Small reagent makers and clinic laboratories still fill sample tubes with hand pipettes, which is slow and varies with the operator. We want to offer them a benchtop XYZ gantry liquid filling machine, and plan to build 150 a year.

1. It fills upright tubes 15 mm across and 60 mm tall, with a 13 mm mouth, at least 80 to a load.
2. Any fill from 0.3 to 5 ml, set separately for each outlet, repeating within 1%. The liquids are watery reagents, light oils and serums; no strong solvents.
3. Eighty tubes get 5 ml each within 2 minutes, loading not counted.
4. Rated payload: 10 kg where the tubes stand, 5 kg where the nozzles are held.
5. It must work in a bench bay 650 mm wide, 900 mm deep and 1,000 mm high, hoses included.
6. Two people carry it: 80 kg at most.
7. Mains 110 or 220 V, single phase, 400 W.
8. If the power fails, the nozzles must not drop. An emergency stop takes the power off every drive.
9. Half a litre spilled among the tubes must not reach the electrics.
10. If the tubes move, they and whatever carries them must stay 25 mm from any fixed part that they move toward (ISO 13854, fingers).
11. A technician must reach the electrics without tipping the machine or clearing its top.
12. Cost aim: 4,500 US dollars ex works, parts and labour.
13. We are a sheet-metal and machining shop. There is no money for moulds, our mills have three axes, and two fitters build each machine.

---

**How many nozzles, and what moves**

The two-minute load sets a lower limit to the nozzle count. I allow 0.5 s each for lowering and raising, 2 s for 5 ml, and 0.3 to 0.6 s for the move between. Two nozzles need 40 cycles of about 3.4 s for 80 tubes, or 136 s: too slow. With four, I can lay out 12 tubes by 8, three groups to a row. That is 96 tubes in 24 cycles of 3.6 s, or 86 s. At a pitch of 27.5 mm the pattern spans 302.5 x 192.5 mm.

A travelling bridge over a still rack would save depth. But it needs guides and drive on both sides, and the dosing drives' cables would all have to flex. I have 900 mm of depth, so the bridge is fixed, the head slides along it in x, and the rack rides on a table in y. Table 224, travel 250 and two gaps of 37, a finger's 25 and 12 for the buffers, make 548 mm between the end guards. The travel also brings the rear row 18 mm ahead of the nozzles for loading. X travels 300 mm for group centres 220 apart.

**Two belts and one screw**

A 6 mm nozzle in a 13 mm mouth has 3.5 mm to spare all round, so x and y don't need ball screws. Each has a 57 mm stepper of 1.2 N m with a 20-tooth, 3 mm pitch pulley: 60 mm a turn and 300 mm/s at 300 rpm. At a radius of 9.55 mm the motor holds 125 N, and I rate it at 80 N when running. The laden table is about 15.5 kg; at 1.5 m/s² it asks 23 N. The head with its payload is about 10 kg and asks 15 N. The cost aim speaks against encoders, and makes both axes share motor, pulley, idler, anchor and clamp.

The x axis has two 12 mm profile rails, 56 mm apart. Five kilograms at the nozzles hang 143 mm ahead of them: 49 N x 0.143 m = 7 N m, or 125 N on a pair of blocks, small beside the 3.9 kN that one block bears at rest. Y has two 15 mm rails. The bases are 6063 profiles, sawn, grooved for the rails, bored and drilled; milling such channels from solid would turn most of the bar into chips. The carriages are milled from 6061 and reach round fixed covers, so the rails aren't open to drips. X and Z covers share one section.

Z has to lift and hold. A 12 x 10 ball screw with a 0.42 N m motor gives 0.42 x 2π / 0.010 = 264 N before losses, against about 70 N for slide and payload. That lead runs back under load, so the motor has a power-off brake: 0.32 N m holds 200 N. A motor in line would stand in the hoses' way above the head. I put it behind the top of the body and join it to the screw by a 1:1 belt. Travel is 78 mm, from 32 mm inside a tube to 46 mm above it.

**Dosing without valves**

Peristaltic pumps are cheap, but their tubing wears and the dose drifts. Syringes need switching valves. I choose a plunger that turns as it strokes, so that a flat on it opens inlet and outlet in turn. Plunger and liner are a bought, matched zirconia pair, 16 mm across. The motor turns a cup with a spherical bearing 18 mm off its axis; this drives a pin on the plunger, whose head is tilted. The stroke is 36 x sin(tilt). At 12° that is 7.5 mm, and 7.5 x 201 mm² = 1.5 ml. Five millilitres are four turns of 1.25 ml, 2 s at 120 rpm, and 0.3 ml is one turn at about 2.4°.

Each head is hinged and has its own M6 dose screw, 42 mm from the pivot: 0.17 ml a turn. Two springs keep the hinge on the screw, which takes out its play, and a side screw locks it. At 2 bar the plunger pushes with 0.2 x 201 = 40 N. A thrust bearing takes that off the motor's own bearings. The torque is at most 40 N x 18 mm x sin 12° = 0.15 N m plus friction, against 0.9 N m rated.

Wetted metal is 316 stainless; hoses are FEP, seals PTFE and FKM. The four pumps sit in the bridge behind a front panel. Their hoses loop over an arch on the head and slide through a loose tie as the nozzles move.

**Keeping liquid above the deck**

The cabinet is 304 sheet: one folded hood and two welded sides of 1.5 mm, and a bottom frame of 4 mm. Laser and brake suit 150 a year and need no moulds. A 10 mm aluminium plate under the deck stiffens it, and its dowels set the y axis square to the columns. The columns are milled 6061, 28 x 100 mm, each with a cable channel.

Cables go through the deck in welded standpipes. Their rims stand 68.5 mm above it and the clear guard 65, so liquid leaves over the guard before it enters them. The y base and columns are bedded on silicone, and gutters in the base drain to the deck. The guard strips are bedded too, joints included: standing dry, they would let a large spill seep out, perhaps over the control face. Below, each lead from the columns hangs in a drip loop, and no mains device lies under an opening.

The electrics sit on an aluminium plate that slides out to the rear in two acetal runners, with the service cover as its front. The z leads run through a chain to the bridge and then down a column. The stop button opens a contactor in the 48 V supply to all seven drivers, and the brake closes with it.

**Building it**

The fitters build the y axis, the bridge with pumps and head, and the electrical drawer as three units on the bench. The y axis goes on the deck first, then table and rack. The bridge is lowered over the standpipes on to its dowels and bolted from below. The guard on its silicone, the bottom cover and the feet follow, and the wired drawer slides in last. For cleaning, four screws free a pump head, and a guide holds the plunger while it is drawn off.

**Check against the brief**

Three changes asked for below, the brake's new place, the interface board's and the screen, are still missing from the model that follows, and each of them holds up its release.

1. Tubes: met, 96.
2. Range and separate setting: met, 0.3 to 5 ml. Repeatability within 1%: to be tested by weighing. At 0.3 ml that is 0.003 ml, under a tenth of a drop from the 3 mm bore, so how the tip sheds its last drop has to be worked out first.
3. Time: met by calculation, about 86 s for all 96.
4. Payload: met on drive force, 23 N of 80 on the table and 70 N of 130 rated on z. Stiffness at the nozzles is to be tested.
5. Bay: width met, 548 mm of 650 over the guard screws. The hose loop sets the rest, about 870 mm high and 790 deep from the stop button; to be tested with the hoses moving, and with the screen's door open for loading. The suction hoses aren't in the model yet; their way to the vessels has to be laid out within the bay.
6. Mass: 69 kg without the screen asked for below, which leaves 11 kg for it; to be weighed with the screen on.
7. Voltage: met. Power: to be tested; the two supplies can give 410 W together, and at that they would draw more than 400 W.
8. Power failure: met on holding, with 200 N of brake for 70 N of load; how far the slide sinks before the brake closes is to be tested. Stop: met, one contactor cuts all seven drivers.
9. Spill: to be tested with water. By calculation half a litre stands 2.3 mm deep on the 0.215 m² of free deck within the guard, and the lowest holes in the bedded strips are 11 mm up, the y gutters' inner edges 15 mm. The screws in the guard's corner feet enter the deck from only 2 mm up, so they must be set in silicone too.
10. Finger gap: met by the table within the set travel, 37 mm at both end guards and 32 mm beside the columns. The carriage misses it: it comes within 1 mm of its buffers, under the y cover, whose side slots are 9 mm high at their narrowest and let a thin finger in. The screen asked for below must keep hands away from them. If the table overruns on to its buffers, the gap at the guard shrinks, and with a table of 248 mm it would fall below 25 mm; so the table is cut to the rack's depth of 224 mm, which gives 12 mm more at each end. The buffers are met 1 mm past the travel, so they may squeeze by 11 mm; whether they stay within that has to be tested.
11. Service: met for all on the rear drawer but the interface board, once the machine is turned so that its back is free. With the drawer out by its leads' slack of 350 mm, the board still lies inside: it must move to the rear. The backs of the front controls have to be reached through the drawer's opening; to be tested.
12. Cost: not costed, which must be done before release. Shared drive pieces, profiles, open-loop steppers and folded sheet serve it.
13. Shop: met on moulds and axes; no piece needs a mould or more than three axes. The profiles need six extrusion dies, which are not costed; whether there is money for them is an open question to the buyer. The two fitters' hours are still to be worked out.

One weak spot stays open: lost steps go unseen until the next homing, which comes before each rack. The buyer has to be asked whether the cost aim allows encoders. Two others must change. The z brake acts through the belt, so a broken belt lets the slide down on its buffer: the brake must sit on the ball screw itself, where room for it has to be worked out. The nozzle bar comes within 4 mm of the tubes, and only the operator's care keeps fingers out of there: a clear screen round table and head is needed, with a door switch that opens the contactor. Its frame and door have to be worked out within the bay, clear of the hoses. It adds cost, and may weigh 11 kg at most. While the z motor works the brake is open, so a belt that breaks then still drops the slide, but behind a closed door.

design.py (build123d, millimetres) builds the pieces and their assembly, and ends with product, the parts list, where each made piece names the folder of its shop programs. Its other words: bodies: what moves as one, the first standing still; joins: how the copies of a body hold; joints: a tree, each at 0 in the pose drawn; stops: copies that meet at the end of a range; loops: pins that close a linkage; couples: gears, screws, belts and cables; followers: pushed along until they touch; springs: their two ends; cables: drawn only; order: each copy with the way it comes from, and how far; show: about six seconds of the product at work; carries: the load of its use; yearly: how many are made in a year; spec: the ratings, loads, sizes and flows of such a product; drives: what moves each axis; tools: tool points with their payload. Part 1 of 4:

FILE: design.py
"""Benchtop XYZ liquid filler with four nozzles and four valveless ceramic plunger pumps.

x runs to the right from the centre line, y to the rear from the cabinet's lip, z up from the bench.
The pieces of a linear axis lie in its own frame: x along the travel, y across, z up from the back of its base.
The pieces of a pump lie along z, from the motor's face, or from the pivot if they swing.
"""

from functools import cache
from math import copysign, cos, radians, sin, tan

from build123d import *


# ---------------------------------------------------------------- standard sizes
PITCH = {3: 0.5, 4: 0.7, 5: 0.8, 6: 1.0, 8: 1.25}
CLEAR = {3: 3.4, 4: 4.5, 5: 5.5, 6: 6.6}
COUNTERBORE = {3: 6.5, 4: 8, 5: 9.5, 6: 11}
CAP_HEAD = {3: (5.5, 2.5), 4: (7, 3), 5: (8.5, 4), 6: (10, 5)}  # ISO 4762: head, key
NUT = {3: (5.5, 2.4), 4: (7, 3.2), 5: (8, 4.7), 8: (13, 4)}  # across flats, height
NYLON_RING = {3: (5.2, 4), 4: (6.6, 5), 5: (7.5, 6.2)}  # ISO 10511 lock nuts: collar, whole height
CLINCH = {3: (4.2, 6.3, 1.5), 4: (5.4, 7.9, 2), 5: (6.4, 8.7, 2), 6: (8.7, 11, 4)}  # self-clinching nuts: shank, body, height
BEARING_686, BEARING_698 = (6, 8.2, 8.7, 13, 5), (8, 11.5, 12, 19, 6)  # bore, inner ring, outer ring, outside, width
THRUST_BEARING = (8, 16, 5)  # F8-16M: bore, outside, height
THIN, SHEET, THICK = 1.5, 2, 4  # the three sheet gauges
M57, M57_HOLES, M57_PILOT, M57_BOSS, M57_LENGTH, M57_FLANGE, M57_SHAFT = 57, 47.14, 38.1, 1.6, 56, 5, 8  # NEMA 23
M42, M42_HOLES, M42_PILOT, M42_LENGTH, M42_SHAFT = 42, 31, 22, 39, 5  # NEMA 17
BRAKE_D, BRAKE_L = 39, 14  # flat spring brake on its rear shaft
MGN12 = dict(w=12, h=8, pitch=25, top=13, wide=27, long=34.7, holes=(15, 20), deep=3.5)  # miniature profile rails
MGN15 = dict(w=15, h=10, pitch=40, top=16, wide=32, long=42, holes=(20, 25), deep=4)
RAIL_SINK, LEAD_IN = 4.5, 0.5
DOWEL_5, DOWEL_6, SLIP_5, SLIP_6 = 4.98, 5.98, 5.03, 6.03  # reamed seats for ISO 2338 pins: tight and sliding
FINE_8, FINE_10, CAP_THREAD = (8, 1), (10, 1), (28, 1.5)  # sensors; pump ports and hose nuts; pump caps
TOOTH_PITCH, TEETH = 3, 20  # HTD 3M
BELT_ROOT, BELT_LAND, BELT_BACK = 8.05, 9.2, 10.4  # radii of the belt round a pulley
DEG_PER_MM = 360 / (TOOTH_PITCH * TEETH)

# ---------------------------------------------------------------- cabinet
CAB_W, CAB_D, CAB_Z, DECK, LIP_Z, SLOPE = 545, 650, 25, 225, 58, 25
SLOPE_RUN = (DECK - LIP_Z) * tan(radians(SLOPE))
CAB_SIDE = [(0, CAB_Z), (0, LIP_Z), (SLOPE_RUN, DECK), (CAB_D, DECK), (CAB_D, CAB_Z)]
INNER_X, UNDER_DECK, BACK_IN = CAB_W / 2 - THIN, DECK - THIN, CAB_D - THIN
FOOT_H, FOOT_X, FOOT_YS = 28, 250, (24, 326, 628)
FEET = [(s * FOOT_X, y, FOOT_H) for s in (-1, 1) for y in FOOT_YS]
HATCH_X, HATCH_Y = 256, (62, 598)  # opening of the bottom frame
COVER_Z = FOOT_H - THIN
COVER_HOLES = [(x, y, COVER_Z) for x in (-200, 0, 200) for y in (HATCH_Y[0] - 6, HATCH_Y[1] + 6)]
COVER_HOLES += [(s * (HATCH_X + 7), y, COVER_Z) for s in (-1, 1) for y in (190, 462)]
STIFFENER_T = 10
STIFFENER_Z = UNDER_DECK - STIFFENER_T
DECK_STUDS, DECK_DOWEL_L, DECK_DOWEL_SEAT = [(0, 300), (0, 480)], 20, 6.1  # under the Y base and the columns
PANEL = Plane((0, 0, LIP_Z), x_dir=(1, 0, 0), z_dir=(0, -cos(radians(SLOPE)), sin(radians(SLOPE))))
SCREEN_AT, ISOLATOR_AT, LAMP_AT, STOP_AT = (0, 92), (-183, 92), (181, 131), (181, 50)  # on the sloped face
BEZEL, SCREEN_CUT, GLASS, SCREEN_DEPTH = (204, 150, 6), (192, 138), (154, 86), 28
ISOLATOR_HOLES, BUTTON_HOLE = 36, 22.5
DRAWER_W, DRAWER_Z, DOOR_LAP, DOOR_LIP = 440, (33, 170), 18, 12  # opening for the electrics in the rear wall, and its cover
DOOR_X, DOOR_TOP, DOOR_OUT = DRAWER_W / 2 + DOOR_LAP, DRAWER_Z[1] + DOOR_LAP, CAB_D + THIN
FAN_AT, FAN, FAN_HOLES = (150, 115), 80, 71.5  # in the service cover
INLET_AT, INLET_CUT, INLET_HOLES = (-170, 115), (28, 48), 40  # IEC 60320 C14
DOOR_EARTH, HOOD_EARTH, LUG_T, LOCK_WASHER = (-125, 115), (-252, 70), 0.8, (4.3, 8, 0.5)
GUARD_H, GUARD_SIDE_T, GUARD_END_T, GUARD_Y = 65, 10, 6, (80, 640)
GUARD_X = INNER_X - GUARD_SIDE_T
CORNER_LEG, CORNER_H, CORNER_HOLE, CORNER_FOOT, GUARD_SCREW_Z = 25, 58, 12, 16, (14, 49)
CORNERS = [Pos(s * GUARD_X, y, DECK) * Rot(0, 0, turn) for s, y, turn in (
    (-1, GUARD_Y[0] + GUARD_END_T, 0), (1, GUARD_Y[0] + GUARD_END_T, 90), (1, GUARD_Y[1] - GUARD_END_T, 180), (-1, GUARD_Y[1] - GUARD_END_T, 270))]
CORNER_FEET = [tuple((at * Pos(CORNER_FOOT, CORNER_FOOT, 0)).position) for at in CORNERS]

# ---------------------------------------------------------------- electrics
MOUNT_X, MOUNT_FRONT, MOUNT_Z, MOUNT_FLANGE, BOARD_SPACER_D = 215, 104, 41, 65, 4.2  # the electrical plate: MOUNT_Z is its top
FLANGE_HOLES = [(x, MOUNT_FLANGE - 9) for x in (-195, -65, 65, 195)]
RUNNER, RUNNER_SLOT, RUNNER_Y, RUNNER_PITCH, RUNNER_HOLE = (486, 16, 20), (6, THICK + 1), 353, 200, 3  # the plate slides out to the rear in two slotted runners
RUNNER_X = MOUNT_X + 0.5 - RUNNER_SLOT[0] + RUNNER[1] / 2
RUNNER_HOLES = [(s * (RUNNER_X + RUNNER_HOLE), RUNNER_Y + k * RUNNER_PITCH) for s in (-1, 1) for k in (-1, 0, 1)]
DIN_Y, DIN_LENGTH, DIN_H = 500, 400, 7.5  # top-hat rail, EN 60715
DIN_HOLES = [(x, DIN_Y) for x in (-175, 0, 175)]
BREAKER_X, LOGIC_X, CONTACTOR_X, TERMINAL_X, PLC_X = -175, -130, -80, -15, 110
DRIVER_Y, DRIVER_HOLES, DRIVER_H = 385, 112, 76
DRIVEN = ("pump 1", "pump 2", "z", "y", "x", "pump 3", "pump 4")
DRIVER_X = {name: 55 * (k - 3) for k, name in enumerate(DRIVEN)}
SUPPLY_AT, SUPPLY, SUPPLY_HOLES = (-140, 214), (115, 215, 30), (50, 150)  # like all that carries mains, it lies under no opening of the deck
BOARD_AT, BOARD, BOARD_HOLES, BOARD_LIFT = (125, 250), (130, 64, 1.6), (120, 54), 10
BOARD_SENSOR_X = {name: 14 * (k - 3) for k, name in enumerate(DRIVEN)}
BOARD_SENSOR_Y, BOARD_POWER_AT, BOARD_PLC_AT = 24, (-42, -23), (15, -23)
PLATE_EARTH_AT = (-110, 600)

# ---------------------------------------------------------------- bridge
COLUMN_X, COLUMN_T, COLUMN_D, BRIDGE_W, BRIDGE_Y, BRIDGE_TOP = 219, 28, 100, 500, 470, 665
COLUMN_Y = BRIDGE_Y + THIN
COLUMN_BACK, COLUMN_TOP, COLUMN_OUT = COLUMN_Y + COLUMN_D, BRIDGE_TOP - THIN, COLUMN_X + COLUMN_T
STANDPIPE, STANDPIPE_H, STANDPIPE_PLAY = (20, 30), 70, 0.5
STANDPIPE_AT = (COLUMN_X + STANDPIPE_PLAY + STANDPIPE[0] / 2, 503)
CHANNEL_Y = [STANDPIPE_AT[1] + s * (STANDPIPE[1] / 2 + STANDPIPE_PLAY) for s in (-1, 1)]
CHANNEL_DEPTH, CHANNEL_TOP = STANDPIPE[0] + 2 * STANDPIPE_PLAY, 562  # cable way
COLUMN_BOLTS, COLUMN_DOWEL = [(COLUMN_X + COLUMN_T / 2, y) for y in (480, 530, 562)], (COLUMN_X + COLUMN_T / 2, 546)
SKIN_TOP_HOLES, SKIN_FOOT_HOLE = [(238, 481), (238, 556)], (235, 251)
DUCT_TOP = 442
DUCT_HOLES = [(y, z) for y in (477, 566) for z in (247, 434)]
FRONT_PANEL_W, FRONT_PANEL_Z = 482, (452, 560)
FRONT_PANEL_HOLES = [(230, 465), (230, 546)]
PUMP_Z, PUMP_XS, PUMP_PLATE_T = 506, (-165, -55, 55, 165), 10
PUMP_Y, PUMP_PLATE_Z = 530, (453, 556)
PUMP_PLATE_ENDS = [(PUMP_Y - PUMP_PLATE_T / 2, z) for z in (468, 541)]
PUMP_LEADS = [(x - copysign(45, x), PUMP_Z - 36) for x in PUMP_XS]  # where the sensor leads pass the plate
TIE, TIE_Y = 12, 478
TIE_Z = PUMP_PLATE_Z[0] + TIE / 2
FLOOR_FRONT, FLOOR_REAR = [(x, TIE_Y) for x in (-150, -50, 50, 150)], [(x, PUMP_Y - PUMP_PLATE_T / 2) for x in (-110, 0, 110)]
FLOOR_X, FLOOR_BACK, FLOOR_TOP, FLOOR_NOTCH = 214, 583, 562, 469.5  # the guard wall behind the pump drives
BRIDGE_COVER_HOLES = [(COLUMN_X + COLUMN_T / 2, z) for z in (590, 640)]

# ---------------------------------------------------------------- X and Y belt axes
BASE_FLOOR, BASE_WALL, RAIL_SEAT, SEAT_LIP = 8, 5, 14, 1
BEAM_Z, BEAM_BACK, HEAD_X = 616, 514, -14.5
Y_MID, TABLE_AT = sum(GUARD_Y) / 2, -4  # at both ends of its travel the table stays 37 from the guard: a finger's gap of 25 by ISO 13854, and 12 for the buffers
X = dict(length=2 * COLUMN_X, width=95, wall=37, seat=19.5, guide=MGN12, rail=400, gauge=28, blocks=30, motor=189, idler=-193.5, at=HEAD_X, side=-1, top=43, travel=300, home=-168,
         frame=Plane((0, BEAM_BACK, BEAM_Z), x_dir=(1, 0, 0), z_dir=(0, -1, 0)).location)
Y = dict(length=500, width=120, wall=45, seat=27, guide=MGN15, rail=470, gauge=36, blocks=32, motor=218, idler=-226, at=TABLE_AT, side=1, top=53, travel=250, home=-143,
         frame=Pos(0, Y_MID, DECK) * Rot(0, 0, 90))
BELT_Z, BELT_W, IDLER_BEARINGS_Z, PULLEY_SCREW_Z = 11.5, 15, 14, 6.5
IDLER_Z, IDLER_FLANGE, IDLER_BORE, IDLER_SEAT = (BELT_Z - 1.3, BELT_Z + BELT_W + 1.3), (22, 1), 11, BEARING_686[3] - 0.015
IDLER_COLLAR, IDLER_SHIM, IDLER_NUT, IDLER_SLIDE, NUT_SUNK = (16, 1.7), (6.1, 8, 1), (16, 10), 6, 1.5  # the axle slides 3 each way
ANCHOR_L, ANCHOR_Z, ANCHOR_HEEL, ANCHOR_GROOVE, TUNNEL = 40, (11, 35), 27.5, 1.3, 14.5
ANCHOR_TOP, ANCHOR_SIDE = [(-14, 1.5), (14, 1.5)], [(-6, 30.5), (6, 30.5)]
BEAM_BOLT, BEAM_DOWEL, BEAM_END_Z, X_BUFFER = 40, 30, 7, (28, 33)
X_CARRIAGE_L, X_WING, X_WING_TOP = 95, (42, 50), 59
Z_BASE_HOLES = [(a, b) for a in (-30, 30) for b in (-46, 46)]  # along the beam, across it
COVER_W, COVER_T, COVER_SCREW, X_COVER_L, X_COVER_HOLE = 75, 8, 14.5, 484, 238
LABEL, LABEL_X = (73, 44, 0.5), 180
Y_HOLD, Y_DOWELS = [(a, b) for a in (-195, -80, 150) for b in (-20, 20)], [(a, Y["gauge"]) for a in (-200, 160)]
Y_GUTTER, Y_DRAIN, Y_WALL_FALL, Y_DRIP = (50, 6), (53.5, 8), 2, (57.5, 1.2)  # what keeps drips from the motor and the cabinet
Y_END_T, Y_REAR_T, Y_REAR_W, Y_TOP, Y_REBATE = 12, 20, 150, 65, 9
Y_END_HOLE, Y_LIP_HOLE, Y_LID_HOLE, Y_BUFFER_Z = (44, 8), (55.5, 58), 42, 44
Y_COVER_T, Y_COVER_LIP = 3, (51, 54)
Y_CARRIAGE_L, Y_WING, Y_WING_Z = 108, (61, 71), (39, 73)
BUFFER_D, BUFFER_H, LONG_BUFFER_H, BUFFER_POST = 10, 15, 20, (7, 50)  # met 1 past the limits of Y and Z, 1.5 past those of X

# ---------------------------------------------------------------- table and rack
TABLE, RACK, POST_H, RACK_SINK = (370, 224, 20), (350, 224, 10), 19, 2.5
TUBE_D, TUBE_H, TUBE_PITCH, TUBE_COLUMNS, TUBE_ROWS, POCKET_DEPTH, TABLE_POCKET = 15, 60, 27.5, 12, 8, 8, 7
TUBES = [((i - (TUBE_COLUMNS - 1) / 2) * TUBE_PITCH, (j - (TUBE_ROWS - 1) / 2) * TUBE_PITCH) for j in range(TUBE_ROWS) for i in range(TUBE_COLUMNS)]
POSTS = [(167.5 * i, 106 * j) for i in (-1, 0, 1) for j in (-1, 0, 1) if i or j]
TABLE_HOLES = [(s * sum(Y_WING) / 2, t * TUBE_PITCH) for s in (-1, 1) for t in (-1, 1)]
TABLE_DOWELS = [(s * sum(Y_WING) / 2, 0) for s in (-1, 1)]
TABLE_FRAME = Pos(0, Y_MID + TABLE_AT, DECK + Y_WING_Z[1])

# ---------------------------------------------------------------- Z axis
Z_MID, Z_LENGTH, Z_WIDTH, Z_FLOOR, Z_WALL, Z_END_T = 614, 272, 95, 9, 42, 8
Z_BACK, Z_END = BEAM_BACK - X_WING_TOP, Z_LENGTH / 2
Z_FRAME = Plane((HEAD_X, Z_BACK, Z_MID), x_dir=(0, 0, 1), z_dir=(0, -1, 0)).location
Z_AT, Z_RANGE, Z_RAIL, Z_RAIL_AT, Z_BLOCKS = 5, (-51, 27), 190, -4, 22
Z_SEAT = Z_FLOOR - SEAT_LIP
Z_PORTS = [(s * 43, h) for s in (-1, 1) for h in (4.5, 37.5)]
Z_COVER_AT, Z_WING, Z_WING_Z, Z_WING_L, Z_BODY, Z_BODY_W = 58, (41, 53.5), (50, 70), 58, (-74, 44), 62
Z_WING_AT = Z_BODY[1] - Z_WING_L / 2
SCREW_AXIS, SCREW_D, LEAD, NUT_D, NUT_L, NUT_FLANGE, NUT_HOLE = 40, 12, 10, 24, 32, 10, 16  # ball screw 1210
SUPPORT_AT, SUPPORT_T, SUPPORT_HOLE, RETAINER_HOLE = 92, 15, 26, 14
SUPPORT_TOP, BEARING_SPACER = SUPPORT_AT + SUPPORT_T, (8.1, 11, 3)
Z_MOTOR_AXIS, Z_MOTOR_FACE, Z_PLATE_T, Z_PLATE_HOLE = -24.5, 110, 8, 26
Z_MOTOR_SLIDE, SCREW_LOCK = (-0.7, 2.5), (14, 6.5)  # the motor slides in to take the belt, and out to tension it
Z_PULLEY_AT, Z_BELT_W, Z_BUFFER, Z_SENSOR = 117, 9, (26, 32), (72, 33)
FLAG_HOLES = [(32, 22.5), (40, 22.5)]
HOUSING_D, HOUSING_L, HOUSING_WALL = 49, 80, 2.5
HOUSING_PORTS = [(s * 43.5, 4 - HOUSING_D) for s in (-1, 1)]
GROMMET_AT, SHELF_HOLES, SHELF_Y = (122, 29), [(91, -25), (102, -25)], (-33, -8)
HAT_H, HAT_T, HAT_FOOT = 28.5, 12, 4.5
SADDLE, EYE_X, EYE_D, BAND = 4, 12.8, 3.2, (2.5, 1)  # the hoses' bed on the arch, and the cable tie that keeps them on it
SADDLE_FRAME = Plane((0, HAT_H - SADDLE / 2, (HAT_T - SADDLE) / 2), x_dir=(1, 0, 0), z_dir=(0, 1, 1)).location

# ---------------------------------------------------------------- nozzle bar
PLATE_W, PLATE_T, PLATE_TOP, BAR_L, BAR_H, BAR_Z = 107, 8, 225, 155, 32, 441.5
BAR_FRAME = Pos(HEAD_X, Z_BACK - Z_WING_Z[1] - PLATE_T, BAR_Z)
PLATE_HOLES = [(Z_WING_AT + a, b) for a in (-17.5, 17.5) for b in (-46, 46)]  # along the slide, across it
ROD_D, ROD_Y, ROD_ZS, ROD_BLOCK = 8, -11.5, (-8, 8), (12, 22)
ROD_BLOCK_X = (BAR_L - ROD_BLOCK[0]) / 2
CLAMP_W, CLAMP_FRONT, CLAMP_TOP, CLAMP_SCREW_Z = 14, -37, 21.5, -4
NOZZLE_D, NOZZLE_L, NOZZLE_Y, NOZZLE_TIP, NOZZLE_SHIFT = 6, 90, -28, -52.5, 9.5
NOZZLE_TAPER, FERRULE_D, FERRULE_RING = 4, 9, (8, 1.5)
NOZZLE_XS = [NOZZLE_SHIFT + (k - 1.5) * TUBE_PITCH for k in range(4)]
FERRULE_SOCKET, FERRULE_H, FERRULE_BARB, FERRULE_RINGS = 5, 13, 10, (4, 8)
HOSE_D, BARB_NECK, BARB_CREST, BARB_TIP, BARB_CONE = 6, 4.2, 5, 3.8, 5  # for 4 x 6 hose, which swells to 6.7 on the crest

# ---------------------------------------------------------------- cable chain
LINK_PITCH, LINK_H, LINK_W, LINK_BEND, LINKS, LYING_LINKS = 21, 17, 40, 45, 22, 8
CHAIN_Y, CHAIN_START, CHAIN_END = 535, (-130, 672.5), (23, 736)
CHAIN_SCREW = (20, 13)  # beyond an end pivot, and to each side
CABLE_DROP, CABLE_SLOT = (CHAIN_START[0] - 15, CHAIN_Y), (22, 16)

# ---------------------------------------------------------------- pumps
TILT, TILT_RANGE, PIVOT_Z, ORBIT, PLUNGER_D = 8, (0, 12), 35, 18, 16  # 36 sin(12) x 201 mm2 = 1.5 ml a turn
PLUNGER_FLAT = 2  # from the axis: each port is open for 173 degrees, and both are shut for 7 at each dead centre
BRACKET_W, BRACKET_Y, BRACKET_HOLES, PIVOT_D, PIVOT_SEAT = 75, (-45, 49), (46, 72), 5.5, 5.52
SWING_W, SWING_FACE, SWING_Y, TILT_STOP = 66, 29, (-30, 48), 20
TILT_STOP_ENDS = [Vector(0, -TILT_STOP * cos(a), PIVOT_Z - TILT_STOP * sin(a)) for a in map(radians, TILT_RANGE)]  # the stop screws, at 0 and 12 degrees
TILT_STOP_HOLE = round(PIVOT_D + (TILT_STOP_ENDS[1] - TILT_STOP_ENDS[0]).length, 1)
SPRING_X, SPRING_Y, ANCHOR_EYE, INDEX_HOLES, INDEX_FLANGE = 15, 40, 5, [(-9.5, -35), (9.5, -35)], 4.5
DOSE_Y, DOSE_L, DOSE_KNOB, DOSE_NUT_D, DOSE_NUT_SEAT, DOSE_NUT_Z = 42, 30, (24, 8), 16, 12, (13, 32.2)
LOCK_Z, LOCK_L, LOCK_KNOB = 19, 20, (16, 8)
ANVIL_FLATS, ANVIL_R, ANVIL_Z = 8, 6, 40  # the centre of its ball end stays within 0.3 of the dose screw's axis
DOSE_TIP, DOSE_NIL = ((ANVIL_Z - PIVOT_Z) * cos(a) - DOSE_Y * sin(a) + ANVIL_R for a in map(radians, (TILT, TILT_RANGE[0])))  # the dose screw's flat end, as drawn and at no dose
SWIVEL_SEAT, SWIVEL_W, SWIVEL_SHOULDER, SWIVEL_LEAD_IN = 13.97, 4, 12, 1.5  # grips a GE5C bearing
PIN_D, PIN_RUN, PIN_HEAD, PIN_RELIEF, PIN_TIP = 5, 4.97, (7, 1), (4.6, 1.5), 21  # the GE5C's bore is 4.992 to 5
CUP_D, CUP_BORE, CUP_Z, CUP_SCREW_Z, VANE_R, VANE_HOLES = 42, 30, (10, 22, 45), 16, 28, [(-14, 0), (14, 0)]
CUP_HUB = M57_BOSS + THRUST_BEARING[2]
SLEEVE_D, SLEEVE_Z, SHANK_D, SHANK_FLAT = 13, (-6, 5, 16), 8, 2.8
GUIDE_D, GUIDE_BORE, GUIDE_Z, GUIDE_FLANGE = 22, PLUNGER_D + 0.4, 20, (28, 2)
HEAD_D, HEAD_FLATS, HEAD_FLANGE, HEAD_HOLES, HEAD_END, PORT_Z, FLATS_Z = 42, 40, (58, 5), (30, 40), 85, 58, 50
HEAD_PILOT = (GUIDE_FLANGE[0] + 0.1, SWING_FACE + GUIDE_FLANGE[1] + 0.1)
LINER_D, LINER_FLATS, LINER_Z, SEAL_D, SEAL_T, SEAL_LIP, CAP_H, RELIEF = 26, 24, (37, 77), 20.5, 3.6, 17, 10, (28.5, 4)
SEAL_Z, RELIEF_Z = LINER_Z[0] - SEAL_T, LINER_Z[1] - 3
PORT_RING, PORT_GLAND, NOSE_GAP = (4, 1.5), (7.1, 1), 0.15  # the O-ring is squeezed by 23%, and fills 82% of its gland; it alone touches the liner
BARB_SEAT, BARB_NOSE, BARB_FLATS, BARB_HEX, BARB_END, BARB_RELIEF, BORE = LINER_FLATS / 2 + NOSE_GAP, (8.8, 1.5), 12, (HEAD_FLATS / 2, 27), 44, (8.4, 1.5), 3
BARB_THREAD_END, HOSE_NUT, HOSE_NUT_THREAD, HOSE_NUT_CONE, HOSE_NUT_THROAT = 34, (12, 14), 8, (9.6, 11), 6.4
PUMPS = [Plane((x, PUMP_Y, PUMP_Z), x_dir=(-1, 0, 0), z_dir=(0, 1, 0)).location for x in PUMP_XS]
SWINGS = [at * Pos(0, 0, PIVOT_Z) * Rot(TILT, 0, 0) for at in PUMPS]

PX, NX, PY, NY, PZ, NZ = (1, 0, 0), (-1, 0, 0), (0, 1, 0), (0, -1, 0), (0, 0, 1), (0, 0, -1)
CUT = Mode.SUBTRACT
STANDING, HANGING = (Align.CENTER, Align.CENTER, Align.MIN), (Align.CENTER, Align.CENTER, Align.MAX)


# ================================================================ features
def both(size):
    return (-size / 2, size / 2)


def grid(dx, dy, x=0, y=0):
    """The four corners of a hole pattern."""
    return [(x + a, y + b) for a in both(dx) for b in both(dy)]


def on_x(x, points):
    return [(x, *p) for p in points]


def on_y(y, points):
    return [(a, y, b) for a, b in points]


def on_z(z, points):
    return [(*p[:2], z) for p in points]


def mirrored(points):
    return [(s * p[0], *p[1:]) for s in (-1, 1) for p in points]


def along(points, way, frame=Location()):
    """Places for holes or screws that enter at these points and run that way."""
    return [frame * Plane(p, z_dir=-Vector(way)).location for p in points]


def block(xs, ys, zs, mode=Mode.ADD):
    with Locations((min(xs), min(ys), min(zs))):
        Box(*(max(s) - min(s) for s in (xs, ys, zs)), align=Align.MIN, mode=mode)


def boss(points, way, d, length, mode=Mode.ADD):
    with Locations(*along(points, way)):
        Cylinder(d / 2, length, align=HANGING, mode=mode)


def drill(points, way, d, depth):
    boss(points, way, d, depth, CUT)


def tap(points, way, d, depth):
    """Blind threads, with the tap drill three pitches deeper."""
    drill(points, way, d, depth)
    drill(points, way, d - PITCH[d], depth + 3 * PITCH[d])


def bore(points, way, d, depth, lead_in=LEAD_IN):
    """A bore for a bearing, spigot or dowel, with its lead-in."""
    drill(points, way, d, depth)
    with Locations(*along(points, way)):
        Cone(d / 2, d / 2 + lead_in, lead_in, align=HANGING, mode=CUT)


def counterbore(points, way, d, depth, sunk):
    drill(points, way, CLEAR[d], depth)
    drill(points, way, COUNTERBORE[d], sunk)


def countersink(points, way, d, depth):
    drill(points, way, CLEAR[d], depth)
    with Locations(*along(points, way)):
        Cone(d / 2, 1.12 * d, 0.62 * d, align=HANGING, mode=CUT)


def outline(plane, corners):
    """A polygon; a third number rounds that corner."""
    with BuildSketch() as shape:
        turn = sum(a[0] * b[1] - b[0] * a[1] for a, b in zip(corners, [*corners[1:], corners[0]]))
        Polygon(*[c[:2] for c in corners][::1 if turn > 0 else -1], align=None)
        for x, y, radius in (c for c in corners if len(c) == 3):
            fillet(shape.vertices().sort_by_distance((x, y, 0))[0], radius)
    return plane * shape.sketch


def symmetric(half):
    """An outline from its half at positive x."""
    return [*half, *[(-p[0], *p[1:]) for p in reversed(half)]]


def rounded(plane, centres, w, h, r):
    with BuildSketch(plane) as shape, Locations(*centres):
        RectangleRounded(w, h, r) if 2 * r < min(w, h) else SlotOverall(max(w, h), min(w, h), rotation=90 * (h > w))
    return shape.sketch


def inset(path, t):
    """The path moved by t to its right."""
    ways = [(Vector(b) - Vector(a)).normalized() for a, b in zip(path, path[1:])]
    rights = [Vector(w.Y, -w.X) for w in ways]
    return [tuple(Vector(p) + (a + b) * (t / (1 + a.dot(b))))[:2] for p, a, b in zip(path, [rights[0], *rights], [*rights, rights[-1]])]


def bends(path, radius):
    return [path[0], *[(*p, radius) for p in path[1:-1]], path[-1]]


def folded(plane, path, t):
    """Section of a sheet whose outside follows the path, turning right; the inner radius is one thickness."""
    return outline(plane, bends(path, 2 * t) + bends(inset(path, t), t)[::-1])


def turned(*profile, mode=Mode.ADD):
    """Revolves (diameter, z) corners about z."""
    revolve(outline(Plane.XZ, [(p[0] / 2, *p[1:]) for p in profile]), Axis.Z, mode=mode)


def hexagon(flats, z0, z1, mode=Mode.ADD):
    with BuildSketch(Plane.XY.offset(z0)) as shape:
        RegularPolygon(flats / 2, 6, major_radius=False)
    extrude(shape.sketch, z1 - z0, mode=mode)


def rail_holes(guide, length, x=0, ys=(0,)):
    count = int((length - 20) / guide["pitch"]) + 1
    return [(x + (k - (count - 1) / 2) * guide["pitch"], y) for y in ys for k in range(count)]


def block_places(axis):
    return grid(2 * axis["blocks"], 2 * axis["gauge"])


def block_holes(guide, places):
    return [p for x, y in places for p in grid(*guide["holes"], x, y)]


def placed(frame, point):
    return tuple((frame * Pos(*point)).position)


# ================================================================ cabinet
def deck_openings(z, depth, narrower=0):
    """Ways through the deck and its stiffener: Y motor, idler nut, home sensor, column bolts and standpipes."""
    level = Plane.XY.offset(z)
    extrude(rounded(level, [(0, Y_MID + Y["motor"] - 4)], M57 + 5, M57 + 13, 4), -depth, mode=CUT)
    extrude(rounded(level, mirrored([STANDPIPE_AT]), *[side - narrower for side in STANDPIPE], 2 * THIN), -depth, mode=CUT)
    drill([(0, Y_MID + Y["idler"], z)], NZ, 28, depth)
    drill([(0, Y_MID + Y["home"], z)], NZ, 20, depth)
    drill(on_z(z, mirrored(COLUMN_BOLTS)), NZ, CLEAR[6], depth)


Y_HOLD_ON_DECK = [(-b, Y_MID + a) for a, b in Y_HOLD]
DECK_DOWELS = mirrored([COLUMN_DOWEL]) + [(-b, Y_MID + a) for a, b in Y_DOWELS]
DOOR_FIXINGS = mirrored([(DOOR_X - DOOR_LAP / 2, 50), (DOOR_X - DOOR_LAP / 2, 150), (DRAWER_W / 4, DOOR_TOP - DOOR_LAP / 2)])
INLET_FIXINGS, FAN_FIXINGS = [(INLET_AT[0] + a, INLET_AT[1]) for a in both(INLET_HOLES)], grid(FAN_HOLES, FAN_HOLES, *FAN_AT)


def make_hood():
    """Lip, sloped face, deck and rear wall, folded from one sheet."""
    with BuildPart() as hood:
        extrude(folded(Plane.YZ, CAB_SIDE, THIN), INNER_X, both=True)
        deck_openings(DECK, THIN)
        for spots, d in ((Y_HOLD_ON_DECK, CLEAR[5]), (DECK_DOWELS, CLEAR[6]), (DECK_STUDS, 5), (CORNER_FEET, CLINCH[4][0])):
            drill(on_z(DECK, spots), NZ, d, THIN)
        extrude(rounded(PANEL, [SCREEN_AT], *SCREEN_CUT, 1), -THIN, mode=CUT)
        for spots, d in (([LAMP_AT, STOP_AT], BUTTON_HOLE), ([ISOLATOR_AT], 12), (grid(ISOLATOR_HOLES, ISOLATOR_HOLES, *ISOLATOR_AT), CLEAR[4])):
            drill([PANEL.from_local_coords(p) for p in spots], -PANEL.z_dir, d, THIN)
        extrude(rounded(Plane.XZ.offset(-CAB_D), [(0, sum(DRAWER_Z) / 2)], DRAWER_W, DRAWER_Z[1] - DRAWER_Z[0], 4), THIN, mode=CUT)
        drill(on_y(CAB_D, DOOR_FIXINGS), NY, CLINCH[4][0], THIN)
        drill(on_y(CAB_D, [HOOD_EARTH]), NY, CLEAR[4], THIN)
    return hood.part


def make_standpipe():
    """Welded tight in the deck, inside a column; the cables pass over its rim, which stands higher than the guard."""
    with BuildPart() as pipe:
        extrude(rounded(Plane.XY, [(0, 0)], *STANDPIPE, 2 * THIN), STANDPIPE_H)
        extrude(rounded(Plane.XY, [(0, 0)], *[side - 2 * THIN for side in STANDPIPE], THIN), STANDPIPE_H, mode=CUT)
    return pipe.part


def make_service_cover():
    """Front of the electrics' drawer, with inlet and fan; it is pulled by its lip."""
    outside = Plane.XZ.offset(-DOOR_OUT)
    with BuildPart() as cover:
        extrude(folded(Plane.YZ, [(CAB_D + DOOR_LIP, CAB_Z), (CAB_D, CAB_Z), (CAB_D, DOOR_TOP)], THIN), DOOR_X, both=True)
        fillet(cover.edges().filter_by(Axis.Y).group_by(Axis.Z)[-1] + cover.edges().filter_by(Axis.Z).group_by(Axis.Y)[-1], 5)
        extrude(rounded(outside, [INLET_AT], *INLET_CUT, 2), THIN, mode=CUT)
        for k in range(-4, 5):
            extrude(rounded(outside, [(FAN_AT[0], FAN_AT[1] + 8 * k)], round(2 * (38**2 - (8 * k) ** 2) ** 0.5), 5, 2.5), THIN, mode=CUT)
        drill(on_y(DOOR_OUT, [*DOOR_FIXINGS, *FLANGE_HOLES, *FAN_FIXINGS, DOOR_EARTH]), NY, CLEAR[4], THIN)
        drill(on_y(DOOR_OUT, INLET_FIXINGS), NY, CLINCH[3][0], THIN)
    return cover.part


def make_side_panel():
    with BuildPart() as side:
        extrude(outline(Plane.XY, bends(CAB_SIDE, 2 * THIN)), THIN)
    return side.part


def make_bottom_frame():
    """Welded into the hood; it takes the feet and the bottom cover."""
    pad_x, pad = FOOT_X - 22, (FOOT_YS[1] - 24, FOOT_YS[1] + 24)
    with BuildPart() as frame:
        block(both(2 * INNER_X), (THIN, BACK_IN), (0, THICK))
        hatch = [(HATCH_X, HATCH_Y[0], 4), (HATCH_X, pad[0], 4), (pad_x, pad[0], 8), (pad_x, pad[1], 8), (HATCH_X, pad[1], 4), (HATCH_X, HATCH_Y[1], 4)]
        extrude(outline(Plane.XY, symmetric(hatch)), THICK, mode=CUT)
        drill(on_z(0, FEET), PZ, CLINCH[6][0], THICK)
        drill(on_z(0, COVER_HOLES), PZ, 4, THICK)
    return frame.part


def make_bottom_cover():
    """Carries the runners of the electrical plate, and has the air inlet."""
    edge, notch_x, notch = INNER_X - 1.5, FOOT_X - 19, (FOOT_YS[1] - 20, FOOT_YS[1] + 20)
    with BuildPart() as cover:
        half = [(edge, HATCH_Y[0] - 12, 4), (edge, notch[0], 2), (notch_x, notch[0], 6), (notch_x, notch[1], 6), (edge, notch[1], 2), (edge, HATCH_Y[1] + 12, 4)]
        extrude(outline(Plane.XY, symmetric(half)), THIN)
        drill(on_z(0, COVER_HOLES + RUNNER_HOLES), PZ, CLEAR[4], THIN)
        extrude(rounded(Plane.XY, [(14 * k, 86) for k in range(-12, 13)], 5, 32, 2.5), THIN, mode=CUT)
    return cover.part


def make_deck_stiffener():
    """A T under the deck; its dowels set the Y base square to the columns."""
    arm = COLUMN_OUT + 5
    with BuildPart() as plate:
        extrude(outline(Plane.XY, symmetric([(85, 100, 8), (85, 460, 20), (arm, 460, 8), (arm, HATCH_Y[1] - 2, 8)])), STIFFENER_T)
        deck_openings(STIFFENER_T, STIFFENER_T, 2 * THIN + 1)  # keeps the cables off the standpipes' edges
        drill(on_z(0, Y_HOLD_ON_DECK), PZ, 5, STIFFENER_T)
        drill(on_z(0, DECK_STUDS), PZ, CLEAR[5], STIFFENER_T)
        bore(on_z(STIFFENER_T, DECK_DOWELS), NZ, DOWEL_6, STIFFENER_T)
    return plate.part


DRIVER_FIXINGS = [(x, DRIVER_Y + b) for x in DRIVER_X.values() for b in both(DRIVER_HOLES)]


def make_electrical_plate():
    """A drawer of bare aluminium, earthed; it spreads the drivers' heat, and its flange takes the service cover."""
    under = MOUNT_Z - THICK
    with BuildPart() as plate:
        extrude(folded(Plane.YZ, [(CAB_D, MOUNT_FLANGE), (CAB_D, under), (MOUNT_FRONT, under)], THICK), MOUNT_X, both=True)
        fillet(plate.edges().filter_by(Axis.Y).group_by(Axis.Z)[-1] + plate.edges().filter_by(Axis.Z).group_by(Axis.Y)[0], 6)
        for spots, d in ((grid(*SUPPLY_HOLES, *SUPPLY_AT), CLEAR[4]), ([*DIN_HOLES, *DRIVER_FIXINGS, PLATE_EARTH_AT], 4), (grid(*BOARD_HOLES, *BOARD_AT), BOARD_SPACER_D)):
            drill(on_z(under, spots), PZ, d, THICK)
        drill(on_y(CAB_D, FLANGE_HOLES), NY, 4, THICK)
    return plate.part


RUNNER_SLOT_Z = MOUNT_Z - THICK - FOOT_H - RUNNER[2] / 2


def make_plate_runner():
    (length, width, height), (deep, high) = RUNNER, RUNNER_SLOT
    with BuildPart() as runner:
        Box(length, width, height)
        block(both(length), (width / 2 - deep, width / 2), (RUNNER_SLOT_Z, RUNNER_SLOT_Z + high), CUT)
        tap([(k * RUNNER_PITCH, -RUNNER_HOLE, -height / 2) for k in (-1, 0, 1)], PZ, 4, 12)
    return runner.part


def make_interface_board():
    """Feeds the seven sensors, shows their state and passes them to the PLC."""
    with BuildPart() as board:
        extrude(rounded(Plane.XY, [(0, 0)], *BOARD[:2], 2), BOARD[2])
        drill(on_z(0, grid(*BOARD_HOLES)), PZ, 3.2, BOARD[2])
    return board.part


def make_guard_corner():
    """A foot on the deck, with an upright for each strip."""
    gap = 2 * SHEET + 0.5
    with BuildPart() as corner:
        extrude(folded(Plane.YZ.offset(gap), [(CORNER_LEG, 0), (0, 0), (0, CORNER_H)], SHEET), CORNER_LEG - gap)
        extrude(folded(Plane.XZ.offset(-gap), [(CORNER_LEG, 0), (0, 0), (0, CORNER_H)], SHEET), gap - CORNER_LEG)
        fillet([e for e in corner.edges().group_by(Axis.Z)[-1] if abs(e.length - SHEET) < 0.01], 3)
        drill([(CORNER_HOLE, 0, z) for z in GUARD_SCREW_Z], PY, CLINCH[5][0], SHEET)
        drill([(0, CORNER_HOLE, z) for z in GUARD_SCREW_Z], PX, CLINCH[5][0], SHEET)
        drill([(CORNER_FOOT, CORNER_FOOT, 0)], PZ, CLEAR[4], SHEET)
    return corner.part


GUARD_L = GUARD_Y[1] - GUARD_Y[0]
END_STRIP_HOLES = mirrored([(GUARD_X - CORNER_HOLE, z) for z in GUARD_SCREW_Z])
SIDE_STRIP_HOLES = mirrored([(GUARD_L / 2 - GUARD_END_T - CORNER_HOLE, z) for z in GUARD_SCREW_Z])


def guard_strip(length, t, holes):
    with BuildPart() as strip:
        block(both(length), (0, GUARD_H), (0, t))
        drill(on_z(0, holes), PZ, 6, t)
    return strip.part


def make_end_guard():
    return guard_strip(2 * GUARD_X, GUARD_END_T, END_STRIP_HOLES)


def make_side_guard():
    return guard_strip(GUARD_L, GUARD_SIDE_T, SIDE_STRIP_HOLES)


# ================================================================ bridge
BEAM_BOLTS = [(BEAM_BACK - BEAM_END_Z, BEAM_Z + s * BEAM_BOLT) for s in (-1, 1)]
BEAM_DOWELS = [(BEAM_BACK - BEAM_END_Z, BEAM_Z + s * BEAM_DOWEL) for s in (-1, 1)]
X_BUFFER_AT = (BEAM_BACK - X_BUFFER[1], BEAM_Z + X_BUFFER[0])
X_COVER_HOLES = [(X_COVER_HOLE, BEAM_Z + s * COVER_SCREW) for s in (-1, 1)]
COLUMN_SINK = 10


def make_right_column():
    with BuildPart() as column:
        block((COLUMN_X, COLUMN_OUT), (COLUMN_Y, COLUMN_BACK), (DECK, COLUMN_TOP))
        channel = [(CHANNEL_Y[0], DECK), (CHANNEL_Y[1], DECK), (CHANNEL_Y[1], CHANNEL_TOP, 7), (CHANNEL_Y[0], CHANNEL_TOP, 7)]
        extrude(outline(Plane.YZ.offset(COLUMN_X), channel), CHANNEL_DEPTH, mode=CUT)
        for spots, d in ((BEAM_BOLTS, 6), (PUMP_PLATE_ENDS, 5), ([(TIE_Y, TIE_Z)], 4)):
            counterbore(on_x(COLUMN_OUT, spots), NX, d, COLUMN_T, COLUMN_SINK)
        bore(on_x(COLUMN_X, BEAM_DOWELS), PX, SLIP_5, 10)
        tap(on_x(COLUMN_X, [X_BUFFER_AT]), PX, 4, 9)
        tap(on_x(COLUMN_X, DUCT_HOLES), PX, 3, 6)
        tap(on_z(DECK, COLUMN_BOLTS), PZ, 6, 15)
        bore(on_z(DECK, [COLUMN_DOWEL]), PZ, DECK_DOWEL_SEAT, 12)
        tap(on_z(COLUMN_TOP, SKIN_TOP_HOLES), NZ, 3, 8)
        tap(on_y(COLUMN_Y, X_COVER_HOLES), PY, 3, 8)
        tap(on_y(COLUMN_Y, [SKIN_FOOT_HOLE]), PY, 4, 8)
        tap(on_y(COLUMN_Y, FRONT_PANEL_HOLES), PY, 5, 10)
        tap(on_y(COLUMN_BACK, BRIDGE_COVER_HOLES), NY, 4, 10)
    return column.part


def make_left_column():
    with BuildPart() as column:
        add(mirror(make_right_column(), Plane.YZ, mode=Mode.PRIVATE))
    return column.part


def make_right_column_skin():
    """Polished sheet over the column's front, outer side and top."""
    out, fold = BRIDGE_W / 2, 2 * THIN
    with BuildPart() as skin:
        extrude(folded(Plane.XY.offset(DECK), [(out, COLUMN_BACK), (out, BRIDGE_Y), (COLUMN_X, BRIDGE_Y)], THIN), BRIDGE_TOP - fold - 0.5 - DECK)
        top = [(COLUMN_X, BRIDGE_TOP), (out, BRIDGE_TOP), (out, BRIDGE_TOP - 2 * fold)]
        extrude(folded(Plane.XZ.offset(-COLUMN_BACK), top, THIN), COLUMN_BACK - BRIDGE_Y - fold - 0.5)
        drill(on_z(BRIDGE_TOP, SKIN_TOP_HOLES), NZ, CLEAR[3], THIN)
        for spots, d in ((X_COVER_HOLES, 3), ([SKIN_FOOT_HOLE], 4), (FRONT_PANEL_HOLES, 5)):
            drill(on_y(BRIDGE_Y, spots), PY, CLEAR[d], THIN)
    return skin.part


def make_left_column_skin():
    with BuildPart() as skin:
        add(mirror(make_right_column_skin(), Plane.YZ, mode=Mode.PRIVATE))
    return skin.part


def make_duct_cover():
    """Closes a column's cable channel below the pump box."""
    with BuildPart() as cover:
        extrude(rounded(Plane.YZ, [(COLUMN_Y + COLUMN_D / 2, (DECK + 1 + DUCT_TOP) / 2)], COLUMN_D, DUCT_TOP - DECK - 1, 2), THIN)
        drill(on_x(0, DUCT_HOLES), PX, CLEAR[3], THIN)
    return cover.part


def make_front_panel():
    with BuildPart() as panel:
        extrude(rounded(Plane.XZ, [(0, sum(FRONT_PANEL_Z) / 2)], FRONT_PANEL_W, FRONT_PANEL_Z[1] - FRONT_PANEL_Z[0], 4), SHEET)
        drill(on_y(0, mirrored(FRONT_PANEL_HOLES)), NY, CLEAR[5], SHEET)
    return panel.part


def make_pump_plate():
    """Ties the columns and carries the four pumps."""
    half, front = M57 / 2 + 1.5, PUMP_Y - PUMP_PLATE_T
    window = symmetric([(half, -half, 5.5), (half, half, 5.5), (12, half), (12, half + 8, 5.5)])
    with BuildPart() as plate:
        block(both(2 * COLUMN_X), (front, PUMP_Y), PUMP_PLATE_Z)
        for x in PUMP_XS:
            extrude(outline(Plane.XZ.offset(-PUMP_Y), [(x + p[0], PUMP_Z + p[1], *p[2:]) for p in window]), PUMP_PLATE_T, mode=CUT)
            drill(on_y(PUMP_Y, grid(*BRACKET_HOLES, x, PUMP_Z)), NY, CLEAR[4], PUMP_PLATE_T)
        drill(on_y(PUMP_Y, PUMP_LEADS), NY, 7, PUMP_PLATE_T)
        for s in (-1, 1):
            tap(on_x(s * COLUMN_X, PUMP_PLATE_ENDS), (-s, 0, 0), 5, 14)
        tap(on_z(PUMP_PLATE_Z[0], FLOOR_REAR), PZ, 4, 9)
    return plate.part


def make_floor_tie():
    """Square bar along the front edge of the pump box."""
    with BuildPart() as tie:
        Box(2 * COLUMN_X, TIE, TIE)
        drill([(x, 0, -TIE / 2) for x, _ in FLOOR_FRONT], PZ, 4, TIE)
        for s in (-1, 1):
            tap([(s * COLUMN_X, 0, 0)], (-s, 0, 0), 4, 9)
    return tie.part


def make_pump_floor():
    """Closes the motors' box, and rises behind the cups and vanes; the swing brackets fill its notches, and no gap passes a finger."""
    under = PUMP_PLATE_Z[0] - SHEET
    with BuildPart() as floor:
        extrude(folded(Plane.YZ, [(FLOOR_BACK, FLOOR_TOP), (FLOOR_BACK, under), (COLUMN_Y, under)], SHEET), FLOOR_X, both=True)
        extrude(rounded(Plane.XZ.offset(-FLOOR_BACK), [(x, FLOOR_TOP) for x in PUMP_XS], SWING_W + 2, 2 * (FLOOR_TOP - FLOOR_NOTCH), 3), SHEET, mode=CUT)
        fillet(floor.edges().filter_by(Axis.Y).group_by(Axis.Z)[-1], 4)
        drill(on_z(under, FLOOR_FRONT + FLOOR_REAR), PZ, CLEAR[4], SHEET)
    return floor.part


CHAIN_FOOT_HOLES = [(CHAIN_START[0] - CHAIN_SCREW[0], CHAIN_Y + s * CHAIN_SCREW[1]) for s in (-1, 1)]


def make_bridge_cover():
    """Closes the back of the beam and carries the chain."""
    rear, low = COLUMN_BACK + THIN, PUMP_PLATE_Z[1]
    ears = [z for _, z in BRIDGE_COVER_HOLES]
    with BuildPart() as cover:
        extrude(folded(Plane.YZ, [(BEAM_BACK + 0.5, COLUMN_TOP), (rear, COLUMN_TOP), (rear, low), (PUMP_Y + 0.5, low)], THIN), COLUMN_X - 0.5, both=True)
        extrude(rounded(Plane.XZ.offset(-rear), [(0, sum(ears) / 2)], 2 * COLUMN_OUT, ears[1] - ears[0] + 24, 4), THIN)
        drill(on_y(rear, mirrored(BRIDGE_COVER_HOLES)), NY, CLEAR[4], THIN)
        extrude(rounded(Plane.XY.offset(COLUMN_TOP), [CABLE_DROP], *CABLE_SLOT, CABLE_SLOT[1] / 2), -THIN, mode=CUT)
        drill(on_z(COLUMN_TOP, CHAIN_FOOT_HOLES), NZ, CLEAR[3], THIN)
    return cover.part


# ================================================================ X and Y axes
def belt_base_section(axis):
    """Extruded channel: a floor, two raised rail seats, and grooved walls. On Y the walls' tops fall outward, with a gutter inside each."""
    out, top, seat = axis["width"] / 2, axis["wall"], RAIL_SEAT + SEAT_LIP
    inside, (gutter, low) = out - BASE_WALL, Y_GUTTER
    grooves = [p for z in (17, 23) for p in ((out, z), (out - 0.6, z + 0.6), (out, z + 1.2))]
    if axis is Y:
        wall = [(out, top - Y_WALL_FALL, 2), (inside, top, 0.5), (inside, low, 2), (gutter, low, 2), (gutter, seat, 0.5)]
    else:
        wall = [(out, top, 2), (inside, top, 2), (inside, seat, 0.5)]
    return outline(Plane.YZ, symmetric([(out, 0, 0.5), *grooves, *wall, (axis["seat"], seat, 0.5), (axis["seat"], BASE_FLOOR, 1)]))


def belt_base(axis):
    """Rail grooves, motor seat, idler slot, sensor thread and key holes of a belt axis."""
    guide, ys = axis["guide"], both(2 * axis["gauge"])
    extrude(belt_base_section(axis), axis["length"] / 2, both=True)
    for y in ys:
        block(both(axis["length"]), [y + a for a in both(guide["w"] + 0.1)], (RAIL_SEAT, RAIL_SEAT + SEAT_LIP), CUT)
    tap(on_z(RAIL_SEAT, rail_holes(guide, axis["rail"], ys=ys)), NZ, 3, 8)
    bore([(axis["motor"], 0, 0)], PZ, M57_PILOT + 0.1, RAIL_SEAT + SEAT_LIP)
    extrude(rounded(Plane.XY, [(axis["idler"], 0)], CLEAR[6] + IDLER_SLIDE, CLEAR[6], CLEAR[6] / 2), BASE_FLOOR, mode=CUT)
    extrude(rounded(Plane.XY, [(axis["idler"], 0)], IDLER_NUT[0] + 2 * IDLER_SLIDE, IDLER_NUT[0] + 0.4, 3), NUT_SUNK, mode=CUT)  # keeps the idler's nut from turning
    drill([(axis["home"], 0, 0)], PZ, 8, BASE_FLOOR)
    drill([(axis["at"] + x, axis["side"] * axis["width"] / 2, z) for x, z in ANCHOR_SIDE], (0, -axis["side"], 0), 7, BASE_WALL)

def make_x_beam():
    with BuildPart() as beam:
        belt_base(X)
        tap(on_z(0, grid(M57_HOLES, M57_HOLES, X["motor"])), PZ, 5, 8.5)
        for s in (-1, 1):
            tap([(s * COLUMN_X, y, BEAM_END_Z) for y in both(2 * BEAM_BOLT)], (-s, 0, 0), 6, 14)
            bore([(s * COLUMN_X, y, BEAM_END_Z) for y in both(2 * BEAM_DOWEL)], (-s, 0, 0), DOWEL_5, 12)
    return beam.part


def make_y_base():
    with BuildPart() as base:
        belt_base(Y)
        drill(on_z(0, grid(M57_HOLES, M57_HOLES, Y["motor"])), PZ, 5, BASE_FLOOR)
        drill(on_z(0, Y_HOLD), PZ, CLEAR[5], BASE_FLOOR)
        bore(on_z(0, Y_DOWELS), PZ, DECK_DOWEL_SEAT, 10)
        for s in (-1, 1):
            tap([(s * Y["length"] / 2, y, Y_END_HOLE[1]) for y in both(2 * Y_END_HOLE[0])], (-s, 0, 0), 4, 12)
    return base.part


def cover_section():
    """Extruded cover of the X and Z axes: bevelled edges, four fine grooves, ribs under its screws."""
    out = COVER_W / 2
    grooves = [p for y in (10, 3.3) for p in ((y + 0.6, COVER_T), (y, COVER_T - 0.6), (y - 0.6, COVER_T))]
    inside = [(COVER_SCREW - 4, COVER_T - 3, 0.5), (COVER_SCREW - 4, 0), (COVER_SCREW + 4, 0), (COVER_SCREW + 4, COVER_T - 3, 0.5), (out - 8.5, COVER_T - 3), (out - 3, COVER_T - 5), (out - 3, 0)]
    return outline(Plane.YZ, symmetric([*inside, (out, 0), (out, COVER_T - 3, 0.5), (out - 8, COVER_T), *grooves]))


def axis_cover(length, hole):
    with BuildPart() as cover:
        extrude(cover_section(), length / 2, both=True)
        drill(on_z(COVER_T, grid(2 * hole, 2 * COVER_SCREW)), NZ, CLEAR[3], COVER_T)
    return cover.part


def make_x_cover():
    return axis_cover(X_COVER_L, X_COVER_HOLE)


def make_z_cover():
    return axis_cover(Z_LENGTH + 2 * Z_END_T + 4, Z_END + Z_END_T / 2)


def make_warning_plate():
    with BuildPart() as plate:
        extrude(rounded(Plane.XY, [(0, 0)], *LABEL[:2], 3), LABEL[2])
    return plate.part


Y_LID_HOLES = grid(Y["length"] + Y_REBATE, 2 * Y_LID_HOLE)


def y_cover_section():
    """A groove under each lip makes run-off drop from the outer edge."""
    out, under, low, (drip, deep) = Y["width"] / 2, Y_TOP - Y_COVER_T, Y_COVER_LIP[1], Y_DRIP
    groove = [(drip - 1, low), (drip, low + deep), (drip + 1, low)]
    return outline(Plane.YZ, symmetric([(Y_COVER_LIP[0], under, 1), (*Y_COVER_LIP, 0.5), *groove, (out, low, 0.5), (out, Y_TOP, 3)]))


def make_y_cover():
    end = Y["length"] / 2 + Y_REBATE
    with BuildPart() as cover:
        extrude(y_cover_section(), end, both=True)
        drill(on_z(Y_TOP, Y_LID_HOLES), NZ, CLEAR[3], Y_COVER_T)
        tap([(-end, y, Y_LIP_HOLE[1]) for y in both(2 * Y_LIP_HOLE[0])], PX, 3, 8)
    return cover.part


def y_end(t, width):
    """End plate of the Y axis, from its inner face along x; a rebate takes the cover."""
    under, lip = Y_TOP - Y_COVER_T, (Y_COVER_LIP[0] - 0.5, Y_COVER_LIP[1] - 0.5)
    extrude(outline(Plane.YZ, symmetric([(width / 2, 0), (width / 2, Y_TOP, 3)])), t)
    extrude(outline(Plane.YZ, symmetric([(lip[0], under, 2), (*lip, 2.6), (width, lip[1]), (width, Y_TOP)])), Y_REBATE, mode=CUT)
    countersink([(t, y, Y_END_HOLE[1]) for y in both(2 * Y_END_HOLE[0])], NX, 4, t)
    tap([(Y_REBATE / 2, y, under) for y in both(2 * Y_LID_HOLE)], NZ, 3, 8)
    tap([(0, 0, Y_BUFFER_Z)], PX, 4, 7.5)


def make_y_front_plate():
    with BuildPart() as plate:
        y_end(Y_END_T, Y["width"])
        countersink([(Y_END_T, y, Y_LIP_HOLE[1]) for y in both(2 * Y_LIP_HOLE[0])], NX, 3, Y_END_T - Y_REBATE)
    return plate.part


def make_y_rear_block():
    with BuildPart() as plate:
        y_end(Y_REAR_T, Y_REAR_W)
        drill([(0, y, Y_DRAIN[1]) for y in both(2 * Y_DRAIN[0])], PX, CLEAR[6], Y_REAR_T)  # the gutters drain onto the deck
    return plate.part


def carriage_seat(axis):
    return RAIL_SEAT + axis["guide"]["top"]


X_GRIP, Y_GRIP, Z_GRIP, ANCHOR_GRIP = 7, 12.5, 21.5, 3.5  # metal under the screw heads


def belt_carriage(axis, half_section, length, grip):
    """A saddle on four blocks, whose wings reach round the cover; the belt anchor hangs in its tunnel."""
    seat, top = carriage_seat(axis), axis["top"]
    extrude(outline(Plane.YZ, symmetric([(TUNNEL, ANCHOR_Z[1]), (TUNNEL, seat), *half_section])), length / 2, both=True)
    counterbore(on_z(top, block_holes(axis["guide"], block_places(axis))), NZ, 3, top - seat, top - seat - grip)
    counterbore([(x, axis["side"] * y, top) for x, y in ANCHOR_TOP], NZ, 4, top - ANCHOR_Z[1], top - ANCHOR_Z[1] - ANCHOR_GRIP)


def make_x_carriage():
    body, web, top = X["width"] / 2 - BASE_WALL - 0.5, X["wall"] + 1, X["top"]
    with BuildPart() as carriage:
        belt_carriage(X, [(body, carriage_seat(X)), (body, web), (X_WING[1], web), (X_WING[1], X_WING_TOP), (X_WING[0], X_WING_TOP), (X_WING[0], top)], X_CARRIAGE_L, X_GRIP)
        tap(on_z(X_WING_TOP, Z_BASE_HOLES), NZ, 4, 9)
    return carriage.part


def make_y_carriage():
    body, web, top = Y["width"] / 2 - BASE_WALL - 1, Y["wall"] + 1, Y["top"]
    wing = [(Y_WING[0], web), (Y_WING[0], Y_WING_Z[0]), (Y_WING[1], Y_WING_Z[0]), (Y_WING[1], Y_WING_Z[1]), (Y_WING[0], Y_WING_Z[1]), (Y_WING[0], top)]
    with BuildPart() as carriage:
        belt_carriage(Y, [(body, carriage_seat(Y)), (body, web), *wing], Y_CARRIAGE_L, Y_GRIP)
        tap([(y, x, Y_WING_Z[1]) for x, y in TABLE_HOLES], NZ, 5, 13)
        bore([(y, x, Y_WING_Z[1]) for x, y in TABLE_DOWELS], NZ, DOWEL_6, 10)
    return carriage.part


def make_belt_anchor():
    """Grooved for the belt's teeth; being steel, it is also the home sensor's flag."""
    with BuildPart() as anchor:
        section = [(-6, ANCHOR_Z[0]), (BELT_LAND, ANCHOR_Z[0]), (BELT_LAND, ANCHOR_HEEL), (BELT_BACK, ANCHOR_HEEL), (BELT_BACK, ANCHOR_Z[1]), (-6, ANCHOR_Z[1])]
        extrude(outline(Plane.YZ, section), ANCHOR_L / 2, both=True)
        grooves = [(TOOTH_PITCH * k, ANCHOR_HEEL - 10.2) for k in range(-6, 7)]
        extrude(rounded(Plane.XZ.offset(-BELT_LAND), grooves, 1.9, 20, 0.95), ANCHOR_GROOVE, mode=CUT)
        tap(on_z(ANCHOR_Z[1], ANCHOR_TOP), NZ, 4, 8)
        tap(on_y(BELT_BACK, ANCHOR_SIDE), NY, 3, 7.5)
    return anchor.part


def make_belt_clamp():
    with BuildPart() as clamp:
        extrude(rounded(Plane.XZ.offset(-BELT_BACK), [(0, sum(ANCHOR_Z) / 2 - 0.25)], ANCHOR_L, ANCHOR_Z[1] - ANCHOR_Z[0] - 0.5, 2), -SHEET)
        drill(on_y(BELT_BACK, ANCHOR_SIDE), PY, CLEAR[3], SHEET)
    return clamp.part


def make_idler_spacer():
    """Stands on the base's slot and carries the bearings' inner rings."""
    (collar, t), (bore_d, neck, _), height = IDLER_COLLAR, IDLER_SHIM, IDLER_BEARINGS_Z - BASE_FLOOR
    with BuildPart() as spacer:
        turned((bore_d, 0), (collar, 0), (collar, t), (neck, t), (neck, height), (bore_d, height))
    return spacer.part


def make_idler_nut():
    """Slides in a groove of the base, so that one key pulls the idler to 80 N and locks it from the open side."""
    side, height = IDLER_NUT
    with BuildPart() as nut:
        Box(side, side, height, align=HANGING)
        drill([(0, 0, 0)], NZ, 6, height)
    return nut.part


# ================================================================ table and rack
def make_table():
    t = TABLE[2]
    with BuildPart() as table:
        Box(*TABLE, align=STANDING)
        extrude(rounded(Plane.XY, mirrored([(118, 0)]), 80, 190, 12), TABLE_POCKET, mode=CUT)  # lightening pockets
        extrude(rounded(Plane.XY, [(0, 0)], 104, 190, 12), TABLE_POCKET, mode=CUT)
        drill(on_z(t, TUBES), NZ, TUBE_D + 0.5, POCKET_DEPTH)
        counterbore(on_z(t, TABLE_HOLES), NZ, 5, t, 6)
        tap(on_z(t, POSTS), NZ, 4, 10)
        bore(on_z(0, TABLE_DOWELS), PZ, SLIP_6, 8)
    return table.part


def make_rack_post():
    with BuildPart() as post:
        turned((CLEAR[4], 0), (7.4, 0), (8, 0.3), (8, POST_H - 0.3), (7.4, POST_H), (CLEAR[4], POST_H))
    return post.part


def make_rack_plate():
    with BuildPart() as rack:
        extrude(rounded(Plane.XY, [(0, 0)], *RACK[:2], 4), RACK[2])
        drill(on_z(0, TUBES), PZ, TUBE_D + 0.5, RACK[2])
        counterbore(on_z(RACK[2], POSTS), NZ, 4, RACK[2], RACK_SINK)
    return rack.part
